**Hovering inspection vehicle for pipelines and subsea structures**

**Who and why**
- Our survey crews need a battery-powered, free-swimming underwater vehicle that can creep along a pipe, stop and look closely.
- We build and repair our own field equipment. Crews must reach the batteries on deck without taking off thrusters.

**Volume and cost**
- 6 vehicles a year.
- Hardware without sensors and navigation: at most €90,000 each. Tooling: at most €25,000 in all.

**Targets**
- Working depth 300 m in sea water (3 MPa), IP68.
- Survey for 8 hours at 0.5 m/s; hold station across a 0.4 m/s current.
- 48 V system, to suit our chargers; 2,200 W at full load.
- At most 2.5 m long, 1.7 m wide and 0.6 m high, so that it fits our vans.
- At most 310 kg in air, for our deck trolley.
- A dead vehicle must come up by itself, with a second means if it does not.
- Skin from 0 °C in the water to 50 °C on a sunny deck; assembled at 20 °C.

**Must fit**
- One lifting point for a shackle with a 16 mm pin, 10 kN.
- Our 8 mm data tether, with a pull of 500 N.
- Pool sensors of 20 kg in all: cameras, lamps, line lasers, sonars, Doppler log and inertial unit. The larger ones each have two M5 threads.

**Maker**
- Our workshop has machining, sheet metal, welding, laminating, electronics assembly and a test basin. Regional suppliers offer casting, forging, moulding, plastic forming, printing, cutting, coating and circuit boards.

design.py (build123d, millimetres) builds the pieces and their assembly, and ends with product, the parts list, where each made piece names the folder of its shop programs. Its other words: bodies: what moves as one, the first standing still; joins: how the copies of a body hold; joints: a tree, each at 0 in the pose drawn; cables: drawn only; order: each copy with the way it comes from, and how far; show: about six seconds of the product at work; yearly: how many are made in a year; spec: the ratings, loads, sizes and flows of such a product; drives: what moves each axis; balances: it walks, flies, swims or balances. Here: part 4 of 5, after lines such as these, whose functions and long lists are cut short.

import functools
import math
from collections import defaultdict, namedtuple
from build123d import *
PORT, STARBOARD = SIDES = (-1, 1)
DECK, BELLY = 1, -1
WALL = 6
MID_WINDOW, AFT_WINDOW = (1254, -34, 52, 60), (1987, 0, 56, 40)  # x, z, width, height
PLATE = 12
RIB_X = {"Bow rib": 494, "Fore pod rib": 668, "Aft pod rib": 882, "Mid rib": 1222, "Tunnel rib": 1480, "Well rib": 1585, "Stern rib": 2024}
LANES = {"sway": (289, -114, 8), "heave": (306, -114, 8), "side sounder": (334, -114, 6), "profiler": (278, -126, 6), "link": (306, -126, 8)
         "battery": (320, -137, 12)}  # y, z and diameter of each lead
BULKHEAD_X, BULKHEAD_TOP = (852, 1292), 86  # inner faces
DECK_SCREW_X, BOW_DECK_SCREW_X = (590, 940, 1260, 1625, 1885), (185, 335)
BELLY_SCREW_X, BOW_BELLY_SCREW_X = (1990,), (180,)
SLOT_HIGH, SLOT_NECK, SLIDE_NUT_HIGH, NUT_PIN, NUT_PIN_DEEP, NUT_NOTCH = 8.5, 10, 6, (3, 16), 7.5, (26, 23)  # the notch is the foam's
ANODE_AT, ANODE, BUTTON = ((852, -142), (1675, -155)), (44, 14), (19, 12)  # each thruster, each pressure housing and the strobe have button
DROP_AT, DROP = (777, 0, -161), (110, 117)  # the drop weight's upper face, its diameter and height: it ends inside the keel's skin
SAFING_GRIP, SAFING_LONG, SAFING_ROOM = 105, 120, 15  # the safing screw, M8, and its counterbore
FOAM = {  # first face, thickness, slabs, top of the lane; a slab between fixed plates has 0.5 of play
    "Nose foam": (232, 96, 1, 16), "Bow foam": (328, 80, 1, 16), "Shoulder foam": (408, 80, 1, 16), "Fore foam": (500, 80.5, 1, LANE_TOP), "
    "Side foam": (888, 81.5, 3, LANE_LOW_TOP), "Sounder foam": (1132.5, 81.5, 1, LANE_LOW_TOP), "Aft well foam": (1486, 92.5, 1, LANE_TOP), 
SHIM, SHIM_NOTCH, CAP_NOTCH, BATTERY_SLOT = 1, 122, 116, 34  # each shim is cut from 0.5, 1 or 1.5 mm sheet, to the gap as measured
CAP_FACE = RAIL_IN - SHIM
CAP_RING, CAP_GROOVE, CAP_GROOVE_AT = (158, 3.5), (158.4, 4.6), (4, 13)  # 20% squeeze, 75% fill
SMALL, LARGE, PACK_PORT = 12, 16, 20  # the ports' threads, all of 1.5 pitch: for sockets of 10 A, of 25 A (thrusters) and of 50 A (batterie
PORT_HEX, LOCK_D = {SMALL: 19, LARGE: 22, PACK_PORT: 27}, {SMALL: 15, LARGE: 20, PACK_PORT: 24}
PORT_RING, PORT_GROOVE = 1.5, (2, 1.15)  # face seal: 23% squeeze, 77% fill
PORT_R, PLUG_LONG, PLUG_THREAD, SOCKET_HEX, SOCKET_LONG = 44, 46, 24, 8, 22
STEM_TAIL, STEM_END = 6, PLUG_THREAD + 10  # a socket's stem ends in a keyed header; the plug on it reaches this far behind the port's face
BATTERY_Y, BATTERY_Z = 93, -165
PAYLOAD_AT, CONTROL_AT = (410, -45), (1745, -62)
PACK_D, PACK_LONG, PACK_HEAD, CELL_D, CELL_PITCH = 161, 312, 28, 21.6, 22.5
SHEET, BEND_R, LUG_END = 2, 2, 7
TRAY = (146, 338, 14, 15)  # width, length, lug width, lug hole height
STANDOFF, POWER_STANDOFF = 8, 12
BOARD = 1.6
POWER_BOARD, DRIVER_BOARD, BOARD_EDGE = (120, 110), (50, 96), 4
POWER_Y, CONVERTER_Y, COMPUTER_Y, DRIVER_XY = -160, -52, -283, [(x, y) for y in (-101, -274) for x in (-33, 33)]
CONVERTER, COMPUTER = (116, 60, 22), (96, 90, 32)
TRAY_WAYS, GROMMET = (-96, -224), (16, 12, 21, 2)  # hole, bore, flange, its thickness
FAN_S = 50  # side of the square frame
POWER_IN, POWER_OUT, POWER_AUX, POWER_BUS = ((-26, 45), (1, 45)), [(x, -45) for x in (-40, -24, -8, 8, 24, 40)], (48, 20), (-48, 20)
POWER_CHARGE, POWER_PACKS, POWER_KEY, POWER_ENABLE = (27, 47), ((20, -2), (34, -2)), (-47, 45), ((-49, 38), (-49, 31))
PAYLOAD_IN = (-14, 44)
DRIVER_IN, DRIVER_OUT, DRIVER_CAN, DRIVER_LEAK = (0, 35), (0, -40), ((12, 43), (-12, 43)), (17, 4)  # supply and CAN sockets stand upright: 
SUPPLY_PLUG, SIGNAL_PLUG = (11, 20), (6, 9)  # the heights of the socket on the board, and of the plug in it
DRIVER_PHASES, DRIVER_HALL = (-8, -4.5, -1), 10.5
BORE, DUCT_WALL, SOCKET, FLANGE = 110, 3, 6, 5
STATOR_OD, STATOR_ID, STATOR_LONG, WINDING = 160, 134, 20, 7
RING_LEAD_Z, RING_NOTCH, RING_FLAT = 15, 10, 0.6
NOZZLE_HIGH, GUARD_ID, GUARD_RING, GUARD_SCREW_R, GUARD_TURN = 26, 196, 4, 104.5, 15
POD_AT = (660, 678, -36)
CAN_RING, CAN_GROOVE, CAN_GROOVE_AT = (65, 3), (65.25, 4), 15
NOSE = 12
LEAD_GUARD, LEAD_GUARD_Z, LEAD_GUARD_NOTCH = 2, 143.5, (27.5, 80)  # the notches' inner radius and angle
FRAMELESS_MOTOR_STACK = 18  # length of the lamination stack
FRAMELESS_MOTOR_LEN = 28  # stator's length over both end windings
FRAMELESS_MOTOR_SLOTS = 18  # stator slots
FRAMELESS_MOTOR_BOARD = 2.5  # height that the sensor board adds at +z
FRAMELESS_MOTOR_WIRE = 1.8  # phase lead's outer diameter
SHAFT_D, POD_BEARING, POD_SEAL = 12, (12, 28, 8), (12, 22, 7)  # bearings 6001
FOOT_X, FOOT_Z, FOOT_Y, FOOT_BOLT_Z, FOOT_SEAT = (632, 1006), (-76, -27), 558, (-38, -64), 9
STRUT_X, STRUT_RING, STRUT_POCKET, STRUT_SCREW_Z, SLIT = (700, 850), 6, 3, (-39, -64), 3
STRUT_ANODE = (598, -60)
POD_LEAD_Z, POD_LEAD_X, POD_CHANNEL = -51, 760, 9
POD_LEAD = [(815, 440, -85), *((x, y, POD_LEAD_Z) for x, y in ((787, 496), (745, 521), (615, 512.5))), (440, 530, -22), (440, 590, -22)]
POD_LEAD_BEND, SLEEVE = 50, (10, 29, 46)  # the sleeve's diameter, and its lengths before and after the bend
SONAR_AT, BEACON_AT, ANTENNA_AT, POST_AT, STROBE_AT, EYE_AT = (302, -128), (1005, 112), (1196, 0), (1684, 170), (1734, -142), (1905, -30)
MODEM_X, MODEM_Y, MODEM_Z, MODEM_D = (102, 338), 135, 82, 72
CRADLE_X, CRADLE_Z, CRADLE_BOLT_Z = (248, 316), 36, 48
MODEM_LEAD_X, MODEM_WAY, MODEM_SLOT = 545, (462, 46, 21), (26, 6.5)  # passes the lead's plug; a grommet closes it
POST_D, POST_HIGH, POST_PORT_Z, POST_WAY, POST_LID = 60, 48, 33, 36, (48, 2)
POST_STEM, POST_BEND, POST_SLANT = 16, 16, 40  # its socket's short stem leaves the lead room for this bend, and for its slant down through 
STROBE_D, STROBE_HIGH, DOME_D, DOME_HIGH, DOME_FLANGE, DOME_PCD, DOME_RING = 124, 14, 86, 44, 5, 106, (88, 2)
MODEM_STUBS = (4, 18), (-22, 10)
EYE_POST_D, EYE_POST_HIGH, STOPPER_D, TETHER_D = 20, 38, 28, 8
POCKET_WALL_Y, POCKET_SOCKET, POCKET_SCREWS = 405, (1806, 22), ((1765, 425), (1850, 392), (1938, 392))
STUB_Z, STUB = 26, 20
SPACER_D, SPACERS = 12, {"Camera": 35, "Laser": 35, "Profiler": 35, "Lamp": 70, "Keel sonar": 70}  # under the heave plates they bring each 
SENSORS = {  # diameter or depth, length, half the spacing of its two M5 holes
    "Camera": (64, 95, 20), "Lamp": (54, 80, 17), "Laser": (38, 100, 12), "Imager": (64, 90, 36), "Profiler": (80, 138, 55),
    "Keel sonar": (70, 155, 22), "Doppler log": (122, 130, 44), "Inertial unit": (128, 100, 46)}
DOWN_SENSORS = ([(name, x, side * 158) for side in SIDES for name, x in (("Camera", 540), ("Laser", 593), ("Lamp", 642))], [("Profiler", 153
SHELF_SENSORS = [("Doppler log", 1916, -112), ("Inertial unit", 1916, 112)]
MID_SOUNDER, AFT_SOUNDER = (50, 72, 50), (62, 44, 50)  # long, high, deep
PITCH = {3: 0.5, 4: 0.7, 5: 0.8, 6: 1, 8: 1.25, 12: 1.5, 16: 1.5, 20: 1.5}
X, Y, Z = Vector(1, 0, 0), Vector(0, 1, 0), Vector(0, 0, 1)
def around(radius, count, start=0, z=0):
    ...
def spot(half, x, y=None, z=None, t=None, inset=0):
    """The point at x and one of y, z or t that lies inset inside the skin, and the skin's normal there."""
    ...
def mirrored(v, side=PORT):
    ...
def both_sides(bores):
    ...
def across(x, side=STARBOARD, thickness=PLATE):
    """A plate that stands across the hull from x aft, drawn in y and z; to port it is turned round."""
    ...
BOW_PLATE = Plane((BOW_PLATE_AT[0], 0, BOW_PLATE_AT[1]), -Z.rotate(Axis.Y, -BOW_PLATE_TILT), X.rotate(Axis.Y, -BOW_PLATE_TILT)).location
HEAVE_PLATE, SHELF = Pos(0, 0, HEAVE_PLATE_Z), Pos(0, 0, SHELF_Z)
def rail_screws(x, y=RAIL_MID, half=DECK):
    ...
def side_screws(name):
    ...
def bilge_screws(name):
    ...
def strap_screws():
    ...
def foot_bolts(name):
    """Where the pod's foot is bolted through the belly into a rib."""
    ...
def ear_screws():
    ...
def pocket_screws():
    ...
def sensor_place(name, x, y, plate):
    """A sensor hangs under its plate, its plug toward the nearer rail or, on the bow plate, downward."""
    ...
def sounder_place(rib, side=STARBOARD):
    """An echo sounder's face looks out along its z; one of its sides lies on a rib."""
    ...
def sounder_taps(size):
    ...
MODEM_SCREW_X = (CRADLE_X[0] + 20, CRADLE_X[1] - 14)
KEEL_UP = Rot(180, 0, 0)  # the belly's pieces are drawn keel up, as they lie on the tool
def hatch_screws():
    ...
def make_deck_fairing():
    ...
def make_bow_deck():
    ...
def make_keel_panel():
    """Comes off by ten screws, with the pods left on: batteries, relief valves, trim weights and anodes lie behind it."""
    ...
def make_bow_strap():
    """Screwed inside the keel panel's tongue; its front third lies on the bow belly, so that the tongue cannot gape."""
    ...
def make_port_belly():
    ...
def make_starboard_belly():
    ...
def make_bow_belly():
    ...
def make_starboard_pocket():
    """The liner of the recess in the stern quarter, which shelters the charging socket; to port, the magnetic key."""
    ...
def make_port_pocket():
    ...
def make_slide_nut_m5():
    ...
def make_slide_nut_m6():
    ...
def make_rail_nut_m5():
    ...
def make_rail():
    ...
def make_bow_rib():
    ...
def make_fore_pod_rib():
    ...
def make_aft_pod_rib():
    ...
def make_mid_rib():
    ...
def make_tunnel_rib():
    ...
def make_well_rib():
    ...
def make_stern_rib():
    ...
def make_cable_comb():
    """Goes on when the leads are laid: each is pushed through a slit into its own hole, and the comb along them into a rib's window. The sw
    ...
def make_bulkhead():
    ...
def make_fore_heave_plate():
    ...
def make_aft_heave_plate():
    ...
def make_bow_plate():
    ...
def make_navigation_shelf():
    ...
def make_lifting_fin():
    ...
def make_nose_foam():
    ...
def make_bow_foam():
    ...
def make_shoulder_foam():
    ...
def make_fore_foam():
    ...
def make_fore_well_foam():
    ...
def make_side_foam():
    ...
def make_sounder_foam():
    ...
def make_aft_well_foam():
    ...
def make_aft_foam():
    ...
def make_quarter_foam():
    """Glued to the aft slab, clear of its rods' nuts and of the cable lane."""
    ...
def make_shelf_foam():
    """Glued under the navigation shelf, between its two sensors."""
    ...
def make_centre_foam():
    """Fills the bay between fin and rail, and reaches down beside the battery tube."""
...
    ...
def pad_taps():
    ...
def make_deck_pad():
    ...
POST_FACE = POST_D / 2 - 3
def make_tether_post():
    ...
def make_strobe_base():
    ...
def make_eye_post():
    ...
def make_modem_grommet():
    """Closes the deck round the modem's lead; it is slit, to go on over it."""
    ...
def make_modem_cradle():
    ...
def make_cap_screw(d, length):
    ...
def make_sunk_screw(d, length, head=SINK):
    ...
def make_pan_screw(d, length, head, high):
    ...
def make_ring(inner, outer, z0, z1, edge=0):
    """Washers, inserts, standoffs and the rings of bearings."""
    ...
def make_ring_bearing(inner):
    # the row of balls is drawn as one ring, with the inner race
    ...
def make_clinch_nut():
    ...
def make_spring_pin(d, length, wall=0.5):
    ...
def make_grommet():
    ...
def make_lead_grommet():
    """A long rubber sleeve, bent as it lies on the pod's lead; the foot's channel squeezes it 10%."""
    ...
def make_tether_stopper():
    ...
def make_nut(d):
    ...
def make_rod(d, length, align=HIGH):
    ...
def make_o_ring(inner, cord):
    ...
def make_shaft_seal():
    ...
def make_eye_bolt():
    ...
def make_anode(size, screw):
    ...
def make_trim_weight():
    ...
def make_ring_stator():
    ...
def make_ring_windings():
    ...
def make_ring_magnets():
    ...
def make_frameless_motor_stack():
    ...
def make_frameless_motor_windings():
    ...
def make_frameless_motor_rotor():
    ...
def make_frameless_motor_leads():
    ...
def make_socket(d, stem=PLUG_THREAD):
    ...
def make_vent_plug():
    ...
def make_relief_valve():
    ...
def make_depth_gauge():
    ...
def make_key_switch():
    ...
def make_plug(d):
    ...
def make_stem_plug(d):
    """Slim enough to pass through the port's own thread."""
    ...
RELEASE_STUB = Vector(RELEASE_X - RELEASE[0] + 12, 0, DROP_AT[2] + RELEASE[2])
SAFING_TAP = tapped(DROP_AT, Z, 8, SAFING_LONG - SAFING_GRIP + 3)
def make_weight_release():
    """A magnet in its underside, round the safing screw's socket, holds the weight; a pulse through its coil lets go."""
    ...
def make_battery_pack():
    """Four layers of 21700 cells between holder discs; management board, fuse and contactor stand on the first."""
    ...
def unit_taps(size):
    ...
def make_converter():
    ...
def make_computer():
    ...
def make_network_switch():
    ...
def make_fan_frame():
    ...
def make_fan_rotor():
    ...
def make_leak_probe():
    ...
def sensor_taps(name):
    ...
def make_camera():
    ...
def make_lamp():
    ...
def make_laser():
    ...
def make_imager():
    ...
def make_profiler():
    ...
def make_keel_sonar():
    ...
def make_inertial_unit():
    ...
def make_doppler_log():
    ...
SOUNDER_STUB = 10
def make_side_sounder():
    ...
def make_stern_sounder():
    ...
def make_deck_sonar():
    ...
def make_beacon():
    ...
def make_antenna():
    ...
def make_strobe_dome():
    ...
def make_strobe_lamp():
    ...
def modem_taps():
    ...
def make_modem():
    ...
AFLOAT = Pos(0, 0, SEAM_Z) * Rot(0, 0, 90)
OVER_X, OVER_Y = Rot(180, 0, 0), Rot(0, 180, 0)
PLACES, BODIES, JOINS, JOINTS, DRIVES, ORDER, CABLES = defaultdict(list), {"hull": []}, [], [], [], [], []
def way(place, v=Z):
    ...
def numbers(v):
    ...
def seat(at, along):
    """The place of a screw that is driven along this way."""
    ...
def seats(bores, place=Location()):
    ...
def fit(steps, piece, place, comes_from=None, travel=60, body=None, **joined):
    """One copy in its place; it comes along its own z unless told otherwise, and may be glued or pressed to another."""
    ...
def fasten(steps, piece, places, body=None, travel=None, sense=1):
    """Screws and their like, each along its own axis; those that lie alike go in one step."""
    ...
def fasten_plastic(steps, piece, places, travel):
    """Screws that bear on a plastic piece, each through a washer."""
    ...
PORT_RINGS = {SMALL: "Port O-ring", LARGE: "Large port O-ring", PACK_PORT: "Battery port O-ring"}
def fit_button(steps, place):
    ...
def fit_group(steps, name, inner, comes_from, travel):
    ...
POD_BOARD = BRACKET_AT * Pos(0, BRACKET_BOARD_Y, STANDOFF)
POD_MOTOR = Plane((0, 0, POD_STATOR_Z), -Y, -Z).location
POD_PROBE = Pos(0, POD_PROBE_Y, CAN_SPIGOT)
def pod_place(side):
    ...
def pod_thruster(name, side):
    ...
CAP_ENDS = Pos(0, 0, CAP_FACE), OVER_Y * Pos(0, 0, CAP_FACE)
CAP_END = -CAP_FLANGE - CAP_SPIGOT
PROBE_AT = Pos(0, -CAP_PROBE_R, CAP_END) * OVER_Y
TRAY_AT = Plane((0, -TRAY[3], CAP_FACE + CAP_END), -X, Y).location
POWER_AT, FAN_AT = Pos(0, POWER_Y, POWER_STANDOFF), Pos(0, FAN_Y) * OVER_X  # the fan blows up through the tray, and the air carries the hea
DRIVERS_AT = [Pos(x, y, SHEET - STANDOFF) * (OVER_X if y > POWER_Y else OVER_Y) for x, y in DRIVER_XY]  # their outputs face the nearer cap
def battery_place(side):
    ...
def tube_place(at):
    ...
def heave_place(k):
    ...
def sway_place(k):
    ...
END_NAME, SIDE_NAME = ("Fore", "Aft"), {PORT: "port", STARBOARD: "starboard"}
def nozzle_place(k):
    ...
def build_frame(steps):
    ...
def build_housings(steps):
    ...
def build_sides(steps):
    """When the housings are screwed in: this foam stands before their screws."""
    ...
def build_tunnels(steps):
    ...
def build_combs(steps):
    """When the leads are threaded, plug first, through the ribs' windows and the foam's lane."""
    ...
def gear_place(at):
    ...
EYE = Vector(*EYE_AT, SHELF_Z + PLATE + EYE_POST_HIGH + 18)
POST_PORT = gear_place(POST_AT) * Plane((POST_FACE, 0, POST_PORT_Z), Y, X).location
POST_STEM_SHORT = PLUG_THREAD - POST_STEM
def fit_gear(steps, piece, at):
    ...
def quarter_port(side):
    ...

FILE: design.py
def build_fairing(steps):
    deck, bow = [], []
    skin = fit(deck, "Deck fairing", Location())
    fit(deck, "Modem grommet", Pos(MODEM_WAY[0], MODEM_Y, round(spot(DECK, MODEM_WAY[0] - MODEM_WAY[1] / 2, MODEM_Y)[0].Z) - WALL), travel=20, glue=skin)
    for side, piece in zip(SIDES, ("Key switch", "Bulkhead socket")):
        pocket = []
        fit(pocket, SIDE_NAME[side].capitalize() + " pocket", Location())
        fit(pocket, piece, quarter_port(side), travel=35)
        fit(pocket, "Thin nut M12", quarter_port(side) * Pos(0, 0, -DUCT_WALL) * OVER_X, travel=30)
        fasten(pocket, "Stem plug", [quarter_port(side)], travel=20, sense=-1)
        if side == STARBOARD:
            fit(pocket, "Blanking plug", quarter_port(side), travel=20)
        fit_group(deck, SIDE_NAME[side] + " quarter", pocket, -Z, 80)
    fasten(deck, "Sunk tapping screw 4.2x16", seats(both_sides(pocket_screws())))
    for piece, at in (("Beacon", BEACON_AT), ("Antenna", ANTENNA_AT), ("Tether post", POST_AT), ("Strobe base", STROBE_AT)):
        fit_gear(deck, piece, at)
    socket = []  # post and pockets are flooded, and need no O-ring; the lead's stem plug is drawn out through the port, and put on before the socket goes in
    fit(socket, "Short socket", POST_PORT)
    fasten(socket, "Stem plug", [POST_PORT * Pos(0, 0, POST_STEM_SHORT)], travel=20, sense=-1)
    fit_group(deck, "tether socket", socket, way(POST_PORT), 45)
    fit_button(deck, gear_place(STROBE_AT) * OVER_X)
    fit(deck, "Cable plug", POST_PORT, travel=20)
    strobe = gear_place(STROBE_AT) * Pos(0, 0, STROBE_HIGH)
    fit(deck, "Strobe lamp", strobe, travel=10)
    fasten(deck, "Screw M3x8", [strobe * Pos(p) for p in around(20, 2, 90, 2)])
    fit(deck, "Dome O-ring", strobe * Pos(0, 0, 0.39 * DOME_RING[1]), travel=50)
    fit(deck, "Strobe dome", strobe, travel=50)
    fasten_plastic(deck, "Screw M4x12", [strobe * Pos(p) for p in around(DOME_PCD / 2, 6, 0, DOME_FLANGE)], travel=50)
    fit_group(steps, "deck", deck, Z, 200)
    fasten(steps, "Sunk screw M5x16", seats(both_sides(rail_screws(DECK_SCREW_X))))
    fasten(steps, "Sunk screw M6x16", seats(both_sides(ear_screws())))
    for k in (0, 1):
        guard = nozzle_place(k) * Pos(0, 0, NOZZLE_HIGH) * Rot(0, 0, GUARD_TURN)
        fit(steps, "Well guard", guard, travel=80)
        fasten(steps, "Tapping screw 3.5x13", [guard * Pos(p) for p in around(GUARD_SCREW_R, 4, 22.5, GUARD_RING)], travel=80)
    fit(steps, "Eye bolt", SHELF * Pos(*EYE_AT, PLATE + EYE_POST_HIGH), travel=25)
    fit(steps, "Tether stopper", Plane(EYE + Y * 11.4, z_dir=Y).location, travel=20)  # takes the tether's pull off its plug

    fit(bow, "Bow deck", Location())
    fit_gear(bow, "Deck sonar", SONAR_AT)
    fit_group(steps, "bow", bow, Z, 200)
    fasten(steps, "Bow screw M5x16", seats(both_sides(rail_screws(BOW_DECK_SCREW_X))))
    fit(steps, "Modem", Pos(0, MODEM_Y, MODEM_Z))
    fasten_plastic(steps, "Screw M5x20", [seat((x, MODEM_Y, CRADLE_Z), Z) for x in MODEM_SCREW_X], travel=28)

    keel = []
    fit(keel, "Keel panel", KEEL_UP)
    fit(keel, "Bow strap", Location(), travel=20)
    fasten(keel, "Sunk tapping screw 4.2x16", seats(both_sides(strap_screws())))
    for piece in ("Port belly", "Starboard belly"):  # each pod's lead is passed out through its slot, plug first
        fit(steps, piece, KEEL_UP, travel=330)
    fasten(steps, "Sunk screw M5x16", seats(both_sides([b for name in list(RIB_X)[1:] for b in bilge_screws(name)])))
    fasten(steps, "Sunk screw M6x16", seats(both_sides([b for name in RIB_X for b in side_screws(name)])))
    fit_group(steps, "hatch", keel, -Z, 330)
    fasten(steps, "Sunk screw M5x16", seats(hatch_screws()))
    fit(steps, "Bow belly", KEEL_UP, travel=330)
    fasten(steps, "Bow screw M5x16", seats(both_sides(rail_screws(BOW_BELLY_SCREW_X, half=BELLY) + bilge_screws("Bow rib"))))
    fit(steps, "Drop weight", Pos(DROP_AT), -Z, 160, magnet="Weight release-1")
    fasten(steps, f"Safing screw M8x{SAFING_LONG}", [seat(Vector(DROP_AT) - Z * SAFING_GRIP, Z)])


def build_pods(steps):
    for side in SIDES:
        foot, name = [], SIDE_NAME[side] + " surge"
        base = fit(foot, SIDE_NAME[side].capitalize() + " pod foot", Location())
        struts = [fit(foot, "Pod strut", across(x - PLATE / 2, side), Y * side, 20) for x in STRUT_X]
        fasten_plastic(foot, "Screw M6x25", [seat((x, side * STRUT_SEAT_Y, z), Y * side) for x in STRUT_X for z in STRUT_SCREW_Z], travel=70)
        for x in STRUT_X:  # the can is left bare under the eyes, and its screws bond it to its caps
            fit_button(foot, seat((x + PLATE / 2, side * STRUT_ANODE[0], STRUT_ANODE[1]), -X))
        fit(foot, "Lead grommet", Pos(0, 0, POD_LEAD_Z) * Rot(90 - 90 * side, 0, 0), Y * -side, 40, glue=base)
        fit_group(steps, name + " foot", foot, Y * side, 80)
        bolts = foot_bolts("Fore pod rib") + foot_bolts("Aft pod rib")
        fasten_plastic(steps, "Screw M6x25", [seat(mirrored(b.at - b.along * FOOT_SEAT, side), mirrored(b.along, side)) for b in bolts], travel=70)
        pod, can = pod_thruster(name, side)
        fit_group(steps, name + " thruster", pod, X, 260)
        fasten(steps, "Screw M5x25", [across(x - PLATE / 2, side) * seat(CLAMP_AT, Y) for x in STRUT_X])
        JOINS.extend([strut, can, "clamp"] for strut in struts)
        fasten(steps, "Power plug", [pod_place(side) * Pos(0, 0, -NOSE) * OVER_X], travel=20)


MAIN = []
for stage in (build_frame, build_housings, build_sides, build_tunnels, build_combs, build_fairing, build_pods):
    stage(MAIN)


# ---------------------------------------------------------------- cables
# A lead of several cores is drawn as one, and without the slack that lets the deck and the caps come off before it is unplugged
WIRE, MAIN_WIRE, PHASE_WIRE, WIRE_HIGH, WIRE_LOW, TERMINAL, POD_LEAD_R = 2.5, 6, 2.2, 50, -34, 11, 30
TETHER = [(1856, 158, 124), (1992, 135, 130), (2090, 104, 124), (2131, 68, 140), (2097, 44, 181), (2023, 28, 209), (1957, 20, 198), (1916, 25, 150), (1906, 22, 108)]  # from the post to the eye
TETHER_TAIL = [(1922, -80, 68), (1975, -160, 58), (2077, -240, 48), (2150, -335, 42), (2133, -459, 28), (2029, -616, -5), (1902, -700, -50), (1775, -745, -110), (1722, -775, -165),
               (1690, -846, -225), (1632, -951, -278), (1483, -1066, -297), (1262, -1208, -298)]


def lead(d, corners, finish="black rubber", radius=None, side=STARBOARD, place=Location()):
    """A cable along these corners, each rounded to four diameters or as much as its straights allow."""
    p = [(AFLOAT * place * Pos(mirrored(Vector(c), side))).position for c in corners]
    runs = [b - a for a, b in zip(p, p[1:])]
    halves = [0, *(math.tan(math.radians(a.get_angle(b)) / 2) for a, b in zip(runs, runs[1:])), 0]
    through = [(p[0], runs[0].normalized())]
    for k in range(1, len(p) - 1):
        a, b = runs[k - 1].normalized(), runs[k].normalized()
        if halves[k] > 0.005:
            r = min(radius or 4 * d, *(0.98 * runs[j].length / (halves[j] + halves[j + 1]) for j in (k - 1, k)))
            middle = p[k] + (b - a).normalized() * r * (math.hypot(1, halves[k]) - 1)
            through += [(p[k] - a * r * halves[k], a), (middle, (a + b).normalized()), (p[k] + b * r * halves[k], b)]
    through.append((p[-1], runs[-1].normalized()))
    CABLES.append({"d": d, "finish": finish, "through": [["hull", numbers(at), numbers(along)] for at, along in through]})


def plug(at, use, y):
    """From the end of the plug that serves this use out to y."""
    p = next(point for point, uses in zip(PORTS, ELECTRONICS[at]) if use in uses)
    return [(at[0] + p.X, out, at[1] + p.Y) for out in (CAP_FACE + PLUG_LONG, y)]


def lane(use, *xs):
    return [(x, *LANES[use][:2]) for x in xs]


def stub(place, start, length):
    """From a point of a piece on along its x axis, as it would lie to starboard."""
    points = [(place * Pos(Vector(start) + X * k)).position for k in (0, length)]
    return [mirrored(p, math.copysign(1, points[1].Y)) for p in points]


def sensor_stub(name, x, y, plate, length):
    return stub(sensor_place(name, x, y, plate), (SENSORS[name][0] / 2 + STUB, 0, -STUB_Z), length)


def sounder_stub(rib, size):
    return stub(sounder_place(rib) * Rot(0, 90, 0), (size[2] + SOUNDER_STUB, 0, 0), 26)


def wet_leads(side):
    k = SWAY_SIDE.index(side)
    run = lambda d, *parts, **more: lead(d, [c for part in parts for c in part], side=side, **more)
    control = lambda use, y=None: plug(CONTROL_AT, use, y or LANES[use][0])
    payload = lambda use, y: plug(PAYLOAD_AT, use, y)[::-1]
    winding = (STATOR_ID / 2 + 1 + WINDING, 0, RING_LEAD_Z)
    nose = Vector(POD_AT) - X * (NOSE + PLUG_LONG)
    size = {use: d for use, (_, _, d) in LANES.items()}
    sounder = [*lane("side sounder", MID_WINDOW[0]), (MID_WINDOW[0], 370, -30), *sounder_stub("Mid rib", MID_SOUNDER)[::-1]]

    run(size["battery"], control("battery"), [(1655, LANES["battery"][0], -34)], lane("battery", 1605, 1385), [(1385, 180, LANES["battery"][1]), (1385, BATTERY_Y, BATTERY_Z), (BULKHEAD_X[1] - SHIM + PLUG_LONG, BATTERY_Y, BATTERY_Z)])
    run(size["sway"], control("sway", 294), lane("sway", 1650), stub(sway_place(k), winding, 69)[::-1])
    run(size["heave"], control("heave"), lane("heave", 1650, 690) if k == 0 else [], stub(heave_place(k), winding, 231)[::-1])
    run(size["pod"], control("pod"), lane("pod", 1660, 836), POD_LEAD, [nose - X * 42, nose], finish="#b9c423 plastic", radius=POD_LEAD_BEND)
    run(size["side sounder"], control("side sounder") + lane("side sounder", 1620) if side == PORT else payload("side sounder", 320)[::-1] + [(620, 320, -114), *lane("side sounder", 760)], sounder)
    run(6, control("stern sounder", 320), sounder_stub("Stern rib", AFT_SOUNDER)[::-1])
    run(6, control("navigation", 296), sensor_stub(*SHELF_SENSORS[side > 0], SHELF, 100)[::-1])
    run(6, control("quarter", 294), [(POCKET_SOCKET[0], POCKET_WALL_Y - STEM_END - back, POCKET_SOCKET[1]) for back in (24, 0)])

    run(size["profiler"], sensor_stub(*DOWN_SENSORS[1][side > 0], HEAVE_PLATE, 38), lane("profiler", DOWN_SENSORS[1][0][1], 510), payload("profiler", 290))
    for (name, x, y), out in zip(DOWN_SENSORS[0][:3], (297, 314, 328)):
        start = sensor_stub(name, x, y, HEAVE_PLATE, 1)[0]
        run(6, [start, (x, 244, start.Z), (x, 266, -98), (x, out, -98)], payload(name.lower(), out))
    run(6, sensor_stub("Camera", 0, 94, BOW_PLATE, 24), [(293, 150, -68), (293, 300, -67)], payload("bow camera", 300))
    run(6, sensor_stub("Lamp", 0, 170, BOW_PLATE, 24), [(308, 196, -38), (308, 292, -37)], payload("bow lamp", 292))
    if side == PORT:
        run(6, sensor_stub("Imager", 0, 0, BOW_PLATE, 26), [(280, 100, -92), (279, 210, -75), (279, 312, -75)], payload("imager", 312))
        run(6, [RELEASE_STUB + Z * 6, RELEASE_STUB + Z * 36, (720, 150, -114), (720, 288, -114), (680, 288, -56), (630, 288, -30), (484, 288, -30)], payload("release", 292))
        run(6, stub(gear_place(SONAR_AT) * Rot(0, 90, 0), (0, 0, 0), 68), [(306, 304, 6)], payload("deck sonar", 304))
    else:
        run(size["link"], control("link"), lane("link", 1690, 600), [(476, LANES["link"][0], -26)], payload("link", LANES["link"][0]))
        stem = Vector(POST_FACE - STEM_END + POST_STEM_SHORT, 0, POST_PORT_Z)
        knee = stem - (X + Z * (1 + math.tan(math.radians(POST_SLANT / 2)))) * POST_BEND
        post = [(gear_place(POST_AT) * Pos(p)).position for p in (stem, stem - X * POST_BEND, knee, knee - Z.rotate(Axis.Y, -POST_SLANT) * 60)]
        run(5, post, [(1722, 205, 35), (1725, 296, 35)], control("tether", 296)[::-1])
        run(5, stub(gear_place(ANTENNA_AT) * Rot(0, 90, 0), (0, 0, 0), 30), [(1325, 0, 74), *(spot(DECK, x, y, inset=WALL + 3.5)[0] for x, y in ((1370, 60), (1420, 140), (1540, 140), (1655, 140))), (1702, 205, 34),
                                                                            (1702, 296, 20)], control("antenna", 296)[::-1])
        run(6, [(MODEM_X[1] + 56, MODEM_Y + MODEM_STUBS[0][0], MODEM_Z + MODEM_STUBS[0][1]), (MODEM_WAY[0] - 18, MODEM_Y, 100), (490, MODEM_Y, 60), (506, 96, 24),
                *((MODEM_LEAD_X, y, -34) for y in (96, 288)), (484, 288, -30)], payload("modem", 292))


def dry_wires(at):
    """The wires in an electronics housing, in its tray's coordinates."""
    wire = lambda *corners, d=WIRE: lead(d, corners, "grey plastic" if d == WIRE else "red plastic", place=tube_place(at) * TRAY_AT)
    power = lambda xy: (POWER_AT * Pos(*xy, BOARD + TERMINAL)).position
    under = lambda place, xy, out=0: (place * Pos(xy[0], math.copysign(DRIVER_BOARD[1] / 2 + out, xy[1]), BOARD + 4)).position
    high, low = (lambda p: Vector(p.X, p.Y, WIRE_HIGH)), (lambda p: Vector(p.X, p.Y, WIRE_LOW))
    converter = lambda x, y=0: Vector(x, CONVERTER_Y + y, SHEET + CONVERTER[2])
    ways = [iter([Vector(0, y) + p for p in around(4.4, 9)]) for y in TRAY_WAYS]
    outlets, inlets, enables, chargers = iter(POWER_OUT), iter(POWER_IN), iter(POWER_ENABLE), iter(POWER_PACKS)
    sockets = iter([Vector(x, COMPUTER_Y + y, SHEET + COMPUTER[2]) for y in (36, 12, -12) for x in (-40, -24, -8, 8, 24, 40)])

    def down(top, k):
        hole = next(ways[k])
        return [top, high(top), high(hole), low(hole)]

    def into(place, x):
        """From under the tray into a connector at a board's inner end."""
        return [low(under(place, (x, 1), 40)), under(place, (x, 1), 14), under(place, (x, 1))]

    def onto(place, xy, heights=SIGNAL_PLUG):
        """From under the tray onto an upright plug of a driver."""
        return [(place * Pos(*xy, BOARD + z)).position for z in (heights[1] + 14, heights[0])]

    def from_port(start, inward, end, d=WIRE):
        if start.Z > SHEET:
            wire(start, start + inward * 10, high(Vector(end.X, start.Y + inward.Y * 34)), high(end), end, d=d)
        else:
            wire(start, start + inward * 10, low(start + inward * 34), *down(end, int(end.Y < POWER_Y + POWER_OUT[0][1] - 1))[::-1])

    for point, uses in zip(PORTS, ELECTRONICS[at]):
        for k, (side, use) in enumerate(zip(SIDES, uses)):
            start, inward = Vector(-point.X, side * ((PLUG_THREAD if use[0].isupper() else STEM_END) - CAP_FACE) - CAP_FACE - CAP_END, TRAY[3] + point.Y), Y * side
            if use in ("heave", "sway"):
                place = DRIVERS_AT[2 * k + (use == "heave")]
                pins = [(x, DRIVER_OUT[1]) for x in (*DRIVER_PHASES, DRIVER_HALL)]
                for pin, u in zip(sorted(pins, key=lambda pin: under(place, pin).X), (-3.6, -1.2, 1.2, 3.6)):  # three phases and the Hall lead
                    wire(start + X * u, start + X * u + inward * 10, under(place, pin, 14), under(place, pin), d=PHASE_WIRE)
                wire(*down(power(next(outlets)), 1 - k), *onto(place, DRIVER_IN, SUPPLY_PLUG))
            elif use == "battery":
                from_port(start, inward, power(next(inlets)), MAIN_WIRE)
                for beside, end in ((X, power(next(enables))), (-X, power(next(chargers))), (Z, next(sockets))):  # enable line, charging wire and CAN
                    from_port(start + beside * 4.3, inward, end)
            elif use == "link":
                from_port(start - X * 1.5, inward, power(POWER_AUX if at == CONTROL_AT else PAYLOAD_IN))
                from_port(start + X * 1.5, inward, next(sockets))
            elif use == "quarter":
                from_port(start, inward, power((POWER_KEY, POWER_CHARGE)[k]))
            elif use in ("pod", "lamp", "bow lamp", "laser"):
                from_port(start, inward, power(next(outlets)))
                if use == "pod":  # the bus ends in the pods
                    wire(start + X * 3, start + X * 3 + inward * 10, low(start + inward * 34) + X * 3, *onto(DRIVERS_AT[2 * k], DRIVER_CAN[side < 0]))
            elif at == PAYLOAD_AT and start.Z < SHEET and use != "Vent plug":
                end = under(DRIVERS_AT[0], (DRIVER_IN, DRIVER_OUT)[side < 0]) + X * point.X / 4
                wire(start, start + inward * 10, *([low(start + inward * 40), low(end - inward * 50)] if k else []), end - inward * 14, end)
            elif use != "Vent plug":
                from_port(start, inward, next(sockets))
    jumpers = [(power(POWER_BUS), converter(-48)), (converter(48), next(sockets))]
    if at == CONTROL_AT:
        for side, (first, second) in zip(SIDES, (DRIVERS_AT[:2], DRIVERS_AT[2:])):
            wire(*down(next(sockets), 1), *onto(second, DRIVER_CAN[side > 0]))
            wire(*onto(second, DRIVER_CAN[side < 0])[::-1], *onto(first, DRIVER_CAN[side > 0]))
    else:
        wire(*down(next(sockets), 1), *into(DRIVERS_AT[0], -10))
        wire(*down(converter(32, -16), 0), *into(DRIVERS_AT[0], -14))
        jumpers.append((power(POWER_AUX), next(sockets)))  # the six lines that switch lamps and lasers
    for a, b in jumpers:
        wire(a, high(a), high(b), b)
    fan = (FAN_AT * Pos(0, -FAN_S / 2, WIRE)).position
    wire(*down(converter(16, -16), 0), low(fan + Y * 40), fan + Y * 14, fan)
    probe = (TRAY_AT.inverse() * CAP_ENDS[0] * PROBE_AT * Pos(0, 0, 3)).position
    wire(probe, probe - Y * 20, low(probe - Y * 50), *down(next(sockets), 0)[::-1])


for side in SIDES:
    wet_leads(side)
    board = lambda xy, out: (POD_BOARD * Pos(0, math.copysign(DRIVER_BOARD[1] / 2 + out, xy[1]), BOARD + 4)).position
    for x, xy, heights in ((-2, DRIVER_IN, SUPPLY_PLUG), (2, DRIVER_CAN[0], SIGNAL_PLUG)):  # each arches over onto its plug
        stem, (mouth, top) = Vector(x, 0, STEM_END - NOSE), ((POD_BOARD * Pos(*xy, BOARD + z)).position for z in heights)
        turn, arch = stem + Z * 3 * WIRE, max(top.Y + 4 * WIRE, 7 * WIRE)
        lead(WIRE, [stem, turn, (x, arch, turn.Z), (top.X, arch, top.Z), mouth], "grey plastic", place=pod_place(side))
    windings = (FRAMELESS_MOTOR_LEN + FRAMELESS_MOTOR_STACK) / 2
    phases = [(x, Vector(-POD_LEAD_R, 0, windings + 7).rotate(Axis.Z, (k - 0.5) * 360 / FRAMELESS_MOTOR_SLOTS)) for k, x in enumerate(DRIVER_PHASES)]
    for x, end in [*phases, (DRIVER_HALL, Vector(POD_LEAD_R, 0, windings + FRAMELESS_MOTOR_BOARD))]:  # three phases and the Hall lead
        end = (POD_MOTOR * Pos(end)).position
        lead(FRAMELESS_MOTOR_WIRE, [board(DRIVER_OUT, 0) + X * x, board(DRIVER_OUT, 6) + X * x, Vector(end.X, end.Y, LEAD_GUARD_Z - 5), end], "grey plastic", place=pod_place(side))
    probe, leak = (POD_PROBE * Pos(0, 0, 3)).position, (POD_BOARD * Pos(*DRIVER_LEAK, BOARD + 6)).position
    lead(2, [probe, probe + Z * 12, leak + Y * 20, leak], "grey plastic", place=pod_place(side))
    cap = battery_place(side) * CAP_ENDS[0]
    lead(MAIN_WIRE, [(0, 0, -STEM_END), (0, 0, CAP_END - PACK_HEAD + 10)], "red plastic", place=cap)
    probe = (PROBE_AT * Pos(0, 0, 3)).position
    lead(2, [probe, probe - Z * 8, (0, -32, probe.Z - 8), (0, -32, CAP_END - PACK_HEAD + 10)], "grey plastic", place=cap)
for at in ELECTRONICS:
    dry_wires(at)
IN_EYE = [EYE + Y * 25, EYE - Y * 6]
tether = [(POST_PORT * Pos(0, 0, PLUG_LONG)).position, *map(Vector, TETHER), *IN_EYE, *map(Vector, TETHER_TAIL)]
runs = [way(POST_PORT), *((b - a).normalized() for a, b in zip(tether, tether[1:]))]
CABLES.append({"d": TETHER_D, "finish": "black rubber", "through": [["hull", numbers((AFLOAT * Pos(p)).position), numbers(way(AFLOAT, -Y if p in IN_EYE else (a + b).normalized()))]
                                                                     for p, a, b in zip(tether, runs, [runs[0], *runs[2:], runs[-1]])]})


# ---------------------------------------------------------------- pieces
YELLOW, RED, BLACK, ANODISED = "#f5b301 paint", "#c20d0d paint", "black plastic", "black anodised"
MADE = {  # material, finish: pieces
    ("ASA", YELLOW): ["Deck fairing", "Port belly", "Starboard belly", "Keel panel"],
    ("ASA", RED): ["Bow deck", "Bow belly"],
    ("PA12", YELLOW): ["Port pocket", "Starboard pocket", "Fore well collar", "Aft well collar"],
    ("aluminium 5052-H32", ANODISED): ["Rail", *RIB_X, "Bulkhead", "Fore heave plate", "Aft heave plate", "Bow plate", "Navigation shelf"],
    ("aluminium 5052-H32", "aluminium"): ["Equipment tray", "Driver bracket", "Bearing retainer"],
    ("stainless steel 316", "stainless steel"): ["Lifting fin", "Eye post", "Seal washer", "Slide nut M5", "Slide nut M6", "Rail nut M5"],
    ("stainless steel 316", "chrome"): ["Propeller shaft"],
    ("mild steel S235", YELLOW): ["Drop weight"],
    ("foam", "#d8d2b8 paint"): [*FOAM, "Centre foam", "Fore inner foam", "Aft inner foam", "Keel foam", "Quarter foam", "Shelf foam", "Transom foam", "Stern foam"],
    ("aluminium 6061-T6", ANODISED): ["Pressure tube", *CAP_PORTS, "Ring housing", "Side plate", "Rotor ring", "Motor can", "Nose cap", "Tail housing", "Pod strut", "Strobe base"],
    ("aluminium 6061-T6", "aluminium"): ["Rotor hub", "Tether post"],
    ("acetal (POM)", BLACK): ["Tray ring", "Housing shim"],
    ("PVC", "dark grey plastic"): ["Tunnel tube"],
    ("PA12", BLACK): ["Impeller", "Well nozzle", "Well guard", "Fore well duct", "Aft well duct", "Fore port duct", "Fore starboard duct", "Aft port duct", "Aft starboard duct",
                      "Front star", "Rear star", "Port pod foot", "Starboard pod foot", "Modem cradle", "Lead guard", "Bow strap", "Weight guide"],
    ("PA12", "#c9bfc0 plastic"): ["Propeller"],
    ("rubber EPDM", "black rubber"): ["Deck pad", "Cable comb"],
    ("rubber EPDM", "#f5b301 rubber"): ["Modem grommet"],
    ("FR4", "green"): ["Power board", "Payload board", "Driver board"]}
STANDARD = {"Screw": "ISO4762", "Sunk screw": "ISO10642", "Bow screw": "ISO10642", "Safing screw": "ISO4762", "Pan screw": "ISO7045", "Tapping screw": "TAPPING", "Rod": "ROD", "Washer": "ISO7089", "Lock nut": "ISO7040"}


def thread(d, z0, z1, pitch=None, male=True):
    return {"male": male, "d": d, "pitch": pitch or PITCH[d], "from": [0, 0, z0], "to": [0, 0, z1]}


def stem_threads(d, stem=PLUG_THREAD):
    return [thread(d, 0, STEM_TAIL - stem), thread(d - 4, STEM_TAIL - stem, -stem, 0.75)]


def taps(bores):
    return [{"male": False, "d": b.d, "pitch": PITCH[b.d], "from": numbers(b.at), "to": numbers(b.at + b.along * b.thread)} for b in bores]


def unit(name, material, finish, grams, threads=None):
    return {"bought": name, "material": material, "finish": finish, "grams": grams, **({"threads": threads} if threads else {})}


RING_MOTOR = "frameless ring motor 160 x 20, bore 122, epoxy-potted for sea water, 48 V, 2 N m, 2100 rpm, Hall sensors"
POD_MOTOR_NAME = "frameless torque motor 70 x 18, bore 40, 1.25 N m, Hall sensors"
RING_RACE = "thin section bearing 120 x 136 x 8, four-point, zirconia rings of 1200 HV, silicon nitride balls, PEEK cage and two shields, water-lubricated, 2800 rpm"
FAN_NAME = "axial fan 50 x 50 x 15, 12 V, 21 m3/h"
PORT_THREAD = {d: thread(d, 0, -PLUG_THREAD) for d in PORT_HEX}
STEM_THREADS = {d: stem_threads(d) for d in PORT_HEX}
SOCKET_THREADS = {d: [*STEM_THREADS[d], thread(lock, SOCKET_LONG, SOCKET_HEX + 1, 1)] for d, lock in LOCK_D.items()}
SLEEVE_THREAD = {d: thread(lock, SOCKET_HEX + 2, SOCKET_LONG, 1, False) for d, lock in LOCK_D.items()}
STEM_SLEEVE_THREAD = {d: thread(d - 4, STEM_TAIL - 0.5 - PLUG_THREAD, -PLUG_THREAD, 0.75, False) for d in PORT_HEX}
BOUGHT = {
    "Standoff M3x8": {"bought": "STANDOFF M3x8"},
    "Standoff M3x12": {"bought": "STANDOFF M3x12"},
    "Clinch nut M4": {"bought": "CLINCH M4"},
    "Spring pin": unit("slotted spring pin ISO 13337 4 x 24, light duty, A4", "stainless steel 316", "stainless steel", 1),
    "Grommet": unit("rubber grommet for a 16 mm hole, 16 x 12, 2 mm panel", "rubber", "black rubber", 1.4) | {"flexible": True},
    "Lead grommet": unit("slit rubber sleeve grommet 7 x 10 x 75", "rubber CR", "black rubber", 4),
    "Tether stopper": unit("clamp-on cord grip ball 28 mm for an 8 mm cable, 1 kN", "polyurethane", BLACK, 14),
    "Fan frame": unit(FAN_NAME, "pbt, glass-filled", BLACK, 18.6),
    "Fan rotor": unit(FAN_NAME, "pbt, glass-filled, on a steel ring magnet", "dark grey plastic", 12.8),
    "Insert M6x10": {"bought": "INSERT M6x10"},
    "Thin nut M12": {"bought": "ISO4035 M12x1.5", "finish": "stainless steel"},
    "Wide washer M8": unit("large washer ISO7093 M8, 24 x 2, A4", "stainless steel 316", "stainless steel", 6.3),
    "Sunk tapping screw 4.2x16": unit("countersunk tapping screw ISO7050 4.2 x 16, A4", "stainless steel 316", YELLOW, 1.7, [thread(4.2, -3, -16, -1.4)]),
    "Eye bolt": unit("eye bolt DIN580 M8, 140 kg, A4", "stainless steel 316", "stainless steel", 47, [thread(8, 0, -13)]),
    "Anode": unit("zinc disc anode 44 x 14", "zinc", "zinc", 115),  # its screw makes contact in the rail's bare thread
    "Button anode": unit("zinc button anode 19 x 12", "zinc", "zinc", 18),
    "Nut pin": unit("slotted spring pin ISO 13337 3 x 16, light duty, A4", "stainless steel 316", "stainless steel", 0.3),
    **{f"Spacer {long}": unit(f"round spacer 5.3 x {SPACER_D} x {long}, A4", "stainless steel 316", "stainless steel", round(0.73 * long)) for long in sorted(set(SPACERS.values()))},
    "Test screw": unit("sealing screw M5 x 10 with an O-ring under its head, A4, 70 bar", "stainless steel 316", "stainless steel", 2.7, [thread(5, 0, -10)]),
    "Weight release": unit("emergency weight release, 200 N permanent magnet, with its own cell and depth sensor, and a socket for a safing screw; it is armed only deeper than 5 m, "
                           "and there drops on command, at 330 m, or an hour after its heartbeat has stopped", "polyurethane case", BLACK, 460, taps([SAFING_TAP])),
    "Trim weight": unit("coated lead trim weight 1.8 kg", "lead", "dark grey paint", 1820),
    "Cap O-ring": {"bought": f"ORING {CAP_RING[0]}x{CAP_RING[1]}", "material": "rubber NBR"},
    "Pod O-ring": {"bought": f"ORING {CAN_RING[0]}x{CAN_RING[1]}", "material": "rubber NBR"},
    **{name: {"bought": f"ORING {d + 1}x{PORT_RING}", "material": "rubber NBR"} for d, name in PORT_RINGS.items()},
    "Dome O-ring": {"bought": f"ORING {DOME_RING[0]}x{DOME_RING[1]}", "material": "rubber NBR"},
    "Shaft seal": unit("rotary shaft seal 12 x 22 x 7, PTFE lip in FKM, 50 bar", "rubber FKM", "black rubber", 4),
    "Pod bearing inner": {"bought": "BEARING 6001"},
    "Pod bearing outer": {"bought": "BEARING 6001"},
    "Ring bearing inner": unit(RING_RACE, "zirconia ceramic", "white", 62),
    "Ring bearing outer": unit(RING_RACE, "zirconia ceramic", "white", 56),
    "Ring stator": unit(RING_MOTOR, "laminated silicon steel", "steel", 570),
    "Ring windings": unit(RING_MOTOR, "copper, potted", "copper", 420),
    "Ring magnets": unit(RING_MOTOR, "steel ring with neodymium magnets", "nickel", 360),
    "Pod stator": unit(POD_MOTOR_NAME, "laminated silicon steel", "steel", 160.6),
    "Pod windings": unit(POD_MOTOR_NAME, "copper, potted", "copper", 110),
    "Pod motor leads": unit(POD_MOTOR_NAME, "copper wire in ptfe, glass-epoxy board", "green", 2.88),
    "Pod rotor": unit(POD_MOTOR_NAME, "steel ring with neodymium magnets", "nickel", 112.5),
    # Each shell has 2 to 8 contacts, as its lead needs, and is listed as one piece
    "Bulkhead socket": unit("wet-mate micro bulkhead socket M12 x 1.5 with face seal, 300 V, 10 A a contact and 20 A in all, 70 bar", "stainless steel 316", "stainless steel", 45, SOCKET_THREADS[SMALL]),
    "Short socket": unit(f"wet-mate micro bulkhead socket M12 x 1.5 with a short stem of {POST_STEM} mm, 300 V, 10 A a contact and 20 A in all, 70 bar", "stainless steel 316", "stainless steel", 39,
                         [*stem_threads(SMALL, POST_STEM), SOCKET_THREADS[SMALL][-1]]),
    "Cable plug": unit("wet-mate keyed micro plug with locking sleeve, moulded on its lead, 300 V 20 A", "acetal (POM)", BLACK, 25, [SLEEVE_THREAD[SMALL]]),
    "Stem plug": unit("wet-mate keyed plug 10 mm, moulded on its lead, 300 V 20 A", "acetal (POM)", BLACK, 4, [STEM_SLEEVE_THREAD[SMALL]]),
    "Blanking plug": unit("wet-mate blanking plug with locking sleeve", "acetal (POM)", BLACK, 20, [SLEEVE_THREAD[SMALL]]),
    "Power socket": unit("wet-mate power bulkhead socket M16 x 1.5 with face seal, 300 V, 25 A a power contact, with signal contacts, 70 bar", "stainless steel 316", "stainless steel", 80, SOCKET_THREADS[LARGE]),
    "Power plug": unit("wet-mate keyed power plug with locking sleeve, moulded on its lead, 300 V 25 A", "acetal (POM)", BLACK, 40, [SLEEVE_THREAD[LARGE]]),
    "Power stem plug": unit("keyed power plug 14 mm, moulded on its lead, 300 V 25 A", "acetal (POM)", BLACK, 8, [STEM_SLEEVE_THREAD[LARGE]]),
    "Battery socket": unit("wet-mate battery bulkhead socket M20 x 1.5 with face seal, 300 V, two contacts of 50 A and four of 10 A, 70 bar", "stainless steel 316", "stainless steel", 125, SOCKET_THREADS[PACK_PORT]),
    "Battery plug": unit("wet-mate keyed battery plug with locking sleeve, moulded on its lead of 2 x 6 mm2 and four small cores, 300 V 50 A", "acetal (POM)", BLACK, 55, [SLEEVE_THREAD[PACK_PORT]]),
    "Battery stem plug": unit("keyed battery plug 18 mm, moulded on its lead of 2 x 6 mm2 and four small cores, 300 V 50 A", "acetal (POM)", BLACK, 14, [STEM_SLEEVE_THREAD[PACK_PORT]]),
    "Vent plug": unit("vent and vacuum test plug M12 x 1.5 with face seal", "stainless steel 316", "stainless steel", 42, [PORT_THREAD[SMALL]]),
    "Relief valve": unit("self-acting pressure relief valve M20 x 1.5 with face seal and vacuum test port, opens outward at 0.35 bar, 600 m", "stainless steel 316", "stainless steel", 130, [PORT_THREAD[PACK_PORT]]),
    "Depth gauge": unit("quartz depth gauge M12 x 1.5, 50 bar, 12 V 0.3 W", "stainless steel 316", "stainless steel", 90, [PORT_THREAD[SMALL]]),
    "Key switch": unit("two-pole magnetic key switch M12 x 1.5 with its key, 60 V 1 A", "acetal (POM)", BLACK, 30, STEM_THREADS[SMALL]),
    "Battery pack": unit("lithium-ion pack 13S11P, 48 V 62 Ah, with protection board on CAN, thermistors, leak input, 40 A fuse, contactor, "
                         "and a separate charge port behind its own 10 A fuse and blocking diode",
                         "lithium-ion cells in holders", "#2f6fb5 plastic", 12000),
    "Leak probe": unit("leak probe, self-adhesive, two bare electrodes, 3 to 12 V", "glass-epoxy board", "green", 2),
    "Converter": unit("DC converter 48 V to 24 V and 12 V, 200 W", "aluminium case", "aluminium", 330, taps(unit_taps(CONVERTER))),
    "Computer": unit("embedded computer 12 V 25 W with Ethernet, CAN and serial ports, six 60 V open-collector outputs, and fused 24 V and 12 V sensor outputs",
                     "aluminium case", "dark grey paint", 520, taps(unit_taps(COMPUTER))),
    "Network switch": unit("Ethernet switch module, 8 ports with passive 24 V power over Ethernet, fused at 1.5 A a port, 24 V 4 W", "glass-epoxy board", "green", 45),
    **{name: unit(sold_as, "anodised aluminium case", ANODISED, grams, taps(sensor_taps(name))) for name, sold_as, grams in (
        ("Camera", "underwater colour camera, 4 megapixels, 24 V 4 W by passive power over Ethernet, 300 m", 900), ("Lamp", "underwater LED lamp, 3200 lm, 48 V 35 W, 300 m", 450),
        ("Laser", "underwater green line laser, 20 mW, 48 V 1 W, 300 m", 250), ("Imager", "multibeam imaging sonar, 24 V 18 W, 300 m", 1500),
        ("Profiler", "multibeam profiling sonar, 24 V 20 W, 300 m", 3500), ("Keel sonar", "scanning sonar, 24 V 5 W, 300 m", 1300),
        ("Doppler log", "Doppler velocity log 1 MHz, 24 V 4 W, 300 m", 3500), ("Inertial unit", "fibre-optic inertial unit, 24 V 12 W, 300 m", 4500))},
    "Side sounder": unit("echo sounder 200 kHz, 24 V 2 W, 300 m", "polyurethane case", BLACK, 400, taps(sounder_taps(MID_SOUNDER))),
    "Stern sounder": unit("echo sounder 500 kHz, 24 V 2 W, 300 m", "polyurethane case", BLACK, 260, taps(sounder_taps(AFT_SOUNDER))),
    "Deck sonar": unit("miniature scanning sonar, 24 V 4 W, 300 m", "anodised aluminium case", ANODISED, 850, taps(pad_taps())),
    "Modem": unit("acoustic modem and transponder, 24 V 20 W, 300 m", "acetal (POM)", BLACK, 1400, taps(modem_taps())),
    "Beacon": unit("locating beacon with its own protected lithium cell, 300 m", "cast polyurethane", "#ffd400 plastic", 900, taps(pad_taps())),
    "Antenna": unit("satellite, radio and wireless antenna, potted with its modems and regulator, 12 V 1 W", "cast polyurethane", "#f5b301 plastic", 330, taps(pad_taps())),
    "Strobe dome": unit("flanged acrylic dome port 86 mm, 300 m", "acrylic", "clear", 92),
    "Strobe lamp": unit("LED strobe lamp module 3 W with its own cell and daylight switch", "glass-epoxy board", "aluminium", 45)}

def pieces():
    listed = {name: {"folder": name.lower().replace(" ", "_"), "material": material, "finish": finish} for (material, finish), names in MADE.items() for name in names}
    for name in PLACES:
        kind, _, size = name.rpartition(" ")
        if kind in STANDARD:
            finish = {"Sunk screw M5x16": YELLOW, "Bow screw M5x16": RED, "Sunk screw M6x16": "blackened steel", f"Safing screw M8x{SAFING_LONG}": RED}.get(name, "stainless steel")
            listed[name] = {"bought": f"{STANDARD[kind]} {size}", "material": "stainless steel 316", "finish": finish}
    listed["Battery cap"]["threads"] = taps(b for b in cap_bores("Battery cap") if b.thread)
    return listed | BOUGHT


def copies(name, piece):
    return [place * piece for place in PLACES[name]]


if __name__ == "__main__":
    assembly = Compound(children=[
        *copies("Deck fairing", make_deck_fairing()),  # Deck fairing
        *copies("Port belly", make_port_belly()),  # Port belly
        *copies("Starboard belly", make_starboard_belly()),  # Starboard belly
        *copies("Keel panel", make_keel_panel()),  # Keel panel
        *copies("Bow deck", make_bow_deck()),  # Bow deck
        *copies("Bow belly", make_bow_belly()),  # Bow belly
        *copies("Port pocket", make_port_pocket()),  # Port pocket
        *copies("Starboard pocket", make_starboard_pocket()),  # Starboard pocket
        *copies("Fore well collar", make_fore_well_collar()),  # Fore well collar
        *copies("Aft well collar", make_aft_well_collar()),  # Aft well collar
        *copies("Rail", make_rail()),  # Rail
        *copies("Bow rib", make_bow_rib()),  # Bow rib
        *copies("Fore pod rib", make_fore_pod_rib()),  # Fore pod rib
        *copies("Aft pod rib", make_aft_pod_rib()),  # Aft pod rib
        *copies("Mid rib", make_mid_rib()),  # Mid rib
        *copies("Tunnel rib", make_tunnel_rib()),  # Tunnel rib
        *copies("Well rib", make_well_rib()),  # Well rib
        *copies("Stern rib", make_stern_rib()),  # Stern rib
        *copies("Bulkhead", make_bulkhead()),  # Bulkhead
        *copies("Fore heave plate", make_fore_heave_plate()),  # Fore heave plate
        *copies("Aft heave plate", make_aft_heave_plate()),  # Aft heave plate
        *copies("Bow plate", make_bow_plate()),  # Bow plate
        *copies("Navigation shelf", make_navigation_shelf()),  # Navigation shelf
        *copies("Equipment tray", make_equipment_tray()),  # Equipment tray
        *copies("Driver bracket", make_driver_bracket()),  # Driver bracket
        *copies("Bearing retainer", make_bearing_retainer()),  # Bearing retainer
        *copies("Lifting fin", make_lifting_fin()),  # Lifting fin
        *copies("Propeller shaft", make_propeller_shaft()),  # Propeller shaft
        *copies("Eye post", make_eye_post()),  # Eye post
        *copies("Seal washer", make_seal_washer()),  # Seal washer
        *copies("Slide nut M5", make_slide_nut_m5()),  # Slide nut M5
        *copies("Slide nut M6", make_slide_nut_m6()),  # Slide nut M6
        *copies("Rail nut M5", make_rail_nut_m5()),  # Rail nut M5
        *copies("Drop weight", make_drop_weight()),  # Drop weight
        *copies("Weight guide", make_weight_guide()),  # Weight guide
        *copies("Nose foam", make_nose_foam()),  # Nose foam
        *copies("Bow foam", make_bow_foam()),  # Bow foam
        *copies("Shoulder foam", make_shoulder_foam()),  # Shoulder foam
        *copies("Fore foam", make_fore_foam()),  # Fore foam
        *copies("Fore well foam", make_fore_well_foam()),  # Fore well foam
        *copies("Side foam", make_side_foam()),  # Side foam
        *copies("Sounder foam", make_sounder_foam()),  # Sounder foam
        *copies("Aft well foam", make_aft_well_foam()),  # Aft well foam
        *copies("Aft foam", make_aft_foam()),  # Aft foam
        *copies("Centre foam", make_centre_foam()),  # Centre foam
        *copies("Fore inner foam", make_fore_inner_foam()),  # Fore inner foam
        *copies("Aft inner foam", make_aft_inner_foam()),  # Aft inner foam
        *copies("Keel foam", make_keel_foam()),  # Keel foam
        *copies("Quarter foam", make_quarter_foam()),  # Quarter foam
        *copies("Shelf foam", make_shelf_foam()),  # Shelf foam
        *copies("Transom foam", make_transom_foam()),  # Transom foam
        *copies("Stern foam", make_stern_foam()),  # Stern foam
        *copies("Pressure tube", make_pressure_tube()),  # Pressure tube
        *copies("Connector cap", make_connector_cap()),  # Connector cap
        *copies("Port control cap", make_port_control_cap()),  # Port control cap
        *copies("Starboard control cap", make_starboard_control_cap()),  # Starboard control cap
        *copies("Battery cap", make_battery_cap()),  # Battery cap
        *copies("Ring housing", make_ring_housing()),  # Ring housing
        *copies("Rotor ring", make_rotor_ring()),  # Rotor ring
        *copies("Motor can", make_motor_can()),  # Motor can
        *copies("Nose cap", make_nose_cap()),  # Nose cap
        *copies("Tail housing", make_tail_housing()),  # Tail housing
        *copies("Pod strut", make_pod_strut()),  # Pod strut
        *copies("Strobe base", make_strobe_base()),  # Strobe base
        *copies("Rotor hub", make_rotor_hub()),  # Rotor hub
        *copies("Tether post", make_tether_post()),  # Tether post
        *copies("Side plate", make_side_plate()),  # Side plate
        *copies("Tray ring", make_tray_ring()),  # Tray ring
        *copies("Housing shim", make_housing_shim()),  # Housing shim
        *copies("Tunnel tube", make_tunnel_tube()),  # Tunnel tube
        *copies("Impeller", make_impeller()),  # Impeller
        *copies("Well nozzle", make_well_nozzle()),  # Well nozzle
        *copies("Well guard", make_well_guard()),  # Well guard
        *copies("Fore well duct", make_fore_well_duct()),  # Fore well duct
        *copies("Aft well duct", make_aft_well_duct()),  # Aft well duct
        *copies("Fore port duct", make_fore_port_duct()),  # Fore port duct
        *copies("Fore starboard duct", make_fore_starboard_duct()),  # Fore starboard duct
        *copies("Aft port duct", make_aft_port_duct()),  # Aft port duct
        *copies("Aft starboard duct", make_aft_starboard_duct()),  # Aft starboard duct
        *copies("Front star", make_front_star()),  # Front star
        *copies("Rear star", make_rear_star()),  # Rear star
        *copies("Port pod foot", make_port_pod_foot()),  # Port pod foot
        *copies("Starboard pod foot", make_starboard_pod_foot()),  # Starboard pod foot
        *copies("Modem cradle", make_modem_cradle()),  # Modem cradle
        *copies("Lead guard", make_lead_guard()),  # Lead guard
        *copies("Bow strap", make_bow_strap()),  # Bow strap
        *copies("Propeller", make_propeller()),  # Propeller
        *copies("Deck pad", make_deck_pad()),  # Deck pad
        *copies("Cable comb", make_cable_comb()),  # Cable comb
        *copies("Modem grommet", make_modem_grommet()),  # Modem grommet
        *copies("Power board", make_power_board()),  # Power board
        *copies("Payload board", make_payload_board()),  # Payload board
        *copies("Driver board", make_driver_board()),  # Driver board
        *copies("Standoff M3x8", make_ring(3, 4.2, 0, STANDOFF)),  # Standoff M3x8
        *copies("Standoff M3x12", make_ring(3, 4.2, 0, POWER_STANDOFF)),  # Standoff M3x12
        *copies("Clinch nut M4", make_clinch_nut()),  # Clinch nut M4
        *copies("Spring pin", make_spring_pin(4, 24)),  # Spring pin
        *copies("Grommet", make_grommet()),  # Grommet
        *copies("Lead grommet", make_lead_grommet()),  # Lead grommet
        *copies("Tether stopper", make_tether_stopper()),  # Tether stopper
        *copies("Fan frame", make_fan_frame()),  # Fan frame
        *copies("Fan rotor", make_fan_rotor()),  # Fan rotor
        *copies("Insert M6x10", make_ring(6, 7, -10, 0)),  # Insert M6x10
        *copies("Thin nut M12", make_nut(12)),  # Thin nut M12
        *copies("Wide washer M8", make_ring(8.4, 24, 0, 2)),  # Wide washer M8
        *copies("Sunk tapping screw 4.2x16", make_sunk_screw(4.2, 16, 2)),  # Sunk tapping screw 4.2x16
        *copies("Eye bolt", make_eye_bolt()),  # Eye bolt
        *copies("Anode", make_anode(ANODE, 6)),  # Anode
        *copies("Button anode", make_anode(BUTTON, 5)),  # Button anode
        *copies("Nut pin", make_spring_pin(*NUT_PIN, 0.3)),  # Nut pin
        *copies("Spacer 35", make_ring(5.3, SPACER_D, 0, 35)),  # Spacer 35
        *copies("Spacer 70", make_ring(5.3, SPACER_D, 0, 70)),  # Spacer 70
        *copies("Test screw", make_cap_screw(5, 10)),  # Test screw
        *copies("Weight release", make_weight_release()),  # Weight release
        *copies("Trim weight", make_trim_weight()),  # Trim weight
        *copies("Cap O-ring", make_o_ring(*CAP_RING)),  # Cap O-ring
        *copies("Pod O-ring", make_o_ring(*CAN_RING)),  # Pod O-ring
        *copies("Port O-ring", make_o_ring(SMALL + 1, PORT_RING)),  # Port O-ring
        *copies("Large port O-ring", make_o_ring(LARGE + 1, PORT_RING)),  # Large port O-ring
        *copies("Battery port O-ring", make_o_ring(PACK_PORT + 1, PORT_RING)),  # Battery port O-ring
        *copies("Dome O-ring", make_o_ring(*DOME_RING)),  # Dome O-ring
        *copies("Shaft seal", make_shaft_seal()),  # Shaft seal
        *copies("Pod bearing inner", make_ring(POD_BEARING[0], 17.1, 0, POD_BEARING[2], 0.3)),  # Pod bearing inner
        *copies("Pod bearing outer", make_ring(17.5, POD_BEARING[1], 0, POD_BEARING[2], 0.3)),  # Pod bearing outer
        *copies("Ring bearing inner", make_ring_bearing(inner=True)),  # Ring bearing inner
        *copies("Ring bearing outer", make_ring_bearing(inner=False)),  # Ring bearing outer
        *copies("Ring stator", make_ring_stator()),  # Ring stator
        *copies("Ring windings", make_ring_windings()),  # Ring windings
        *copies("Ring magnets", make_ring_magnets()),  # Ring magnets
        *copies("Pod stator", make_frameless_motor_stack()),  # Pod stator
        *copies("Pod windings", make_frameless_motor_windings()),  # Pod windings
        *copies("Pod motor leads", make_frameless_motor_leads()),  # Pod motor leads
        *copies("Pod rotor", make_frameless_motor_rotor()),  # Pod rotor
        *copies("Bulkhead socket", make_socket(SMALL)),  # Bulkhead socket
        *copies("Short socket", make_socket(SMALL, POST_STEM)),  # Short socket
        *copies("Cable plug", make_plug(SMALL)),  # Cable plug
        *copies("Blanking plug", make_plug(SMALL)),  # Blanking plug
        *copies("Stem plug", make_stem_plug(SMALL)),  # Stem plug
        *copies("Power socket", make_socket(LARGE)),  # Power socket
        *copies("Power plug", make_plug(LARGE)),  # Power plug
        *copies("Power stem plug", make_stem_plug(LARGE)),  # Power stem plug
        *copies("Battery socket", make_socket(PACK_PORT)),  # Battery socket
        *copies("Battery plug", make_plug(PACK_PORT)),  # Battery plug
        *copies("Battery stem plug", make_stem_plug(PACK_PORT)),  # Battery stem plug
        *copies("Relief valve", make_relief_valve()),  # Relief valve
        *copies("Vent plug", make_vent_plug()),  # Vent plug
        *copies("Depth gauge", make_depth_gauge()),  # Depth gauge
        *copies("Key switch", make_key_switch()),  # Key switch
        *copies("Battery pack", make_battery_pack()),  # Battery pack
        *copies("Leak probe", make_leak_probe()),  # Leak probe
        *copies("Converter", make_converter()),  # Converter
        *copies("Computer", make_computer()),  # Computer
        *copies("Network switch", make_network_switch()),  # Network switch
        *copies("Camera", make_camera()),  # Camera
        *copies("Lamp", make_lamp()),  # Lamp
        *copies("Laser", make_laser()),  # Laser
        *copies("Imager", make_imager()),  # Imager
        *copies("Profiler", make_profiler()),  # Profiler
        *copies("Keel sonar", make_keel_sonar()),  # Keel sonar
        *copies("Doppler log", make_doppler_log()),  # Doppler log
        *copies("Inertial unit", make_inertial_unit()),  # Inertial unit
        *copies("Side sounder", make_side_sounder()),  # Side sounder
        *copies("Stern sounder", make_stern_sounder()),  # Stern sounder
        *copies("Deck sonar", make_deck_sonar()),  # Deck sonar
        *copies("Modem", make_modem()),  # Modem
        *copies("Beacon", make_beacon()),  # Beacon
        *copies("Antenna", make_antenna()),  # Antenna
        *copies("Strobe dome", make_strobe_dome()),  # Strobe dome
        *copies("Strobe lamp", make_strobe_lamp()),  # Strobe lamp
        *copies("Bow screw M5x16", make_sunk_screw(5, 16)),  # Bow screw M5x16
        *copies("Lock nut M5", make_nut(5)),  # Lock nut M5
        *copies("Lock nut M8", make_nut(8)),  # Lock nut M8
        *copies("Pan screw M3x6", make_pan_screw(3, 6, 5.6, 2.4)),  # Pan screw M3x6
        *copies("Rod M5x358", make_rod(5, 358)),  # Rod M5x358
        *copies("Rod M8x235", make_rod(8, 235)),  # Rod M8x235
        *copies("Rod M8x380", make_rod(8, 380)),  # Rod M8x380
        *copies("Rod M8x475", make_rod(8, 475)),  # Rod M8x475
        *copies("Rod M8x490", make_rod(8, 490)),  # Rod M8x490
        *copies("Safing screw M8x120", make_cap_screw(8, SAFING_LONG)),  # Safing screw M8x120
        *copies("Screw M3x8", make_cap_screw(3, 8)),  # Screw M3x8
        *copies("Screw M4x12", make_cap_screw(4, 12)),  # Screw M4x12
        *copies("Screw M4x16", make_cap_screw(4, 16)),  # Screw M4x16
        *copies("Screw M4x20", make_cap_screw(4, 20)),  # Screw M4x20
        *copies("Screw M4x25", make_cap_screw(4, 25)),  # Screw M4x25
        *copies("Screw M4x8", make_cap_screw(4, 8)),  # Screw M4x8
        *copies("Screw M5x12", make_cap_screw(5, 12)),  # Screw M5x12
        *copies("Screw M5x16", make_cap_screw(5, 16)),  # Screw M5x16
        *copies("Screw M5x20", make_cap_screw(5, 20)),  # Screw M5x20
        *copies("Screw M5x25", make_cap_screw(5, 25)),  # Screw M5x25
        *copies("Screw M5x55", make_cap_screw(5, 55)),  # Screw M5x55
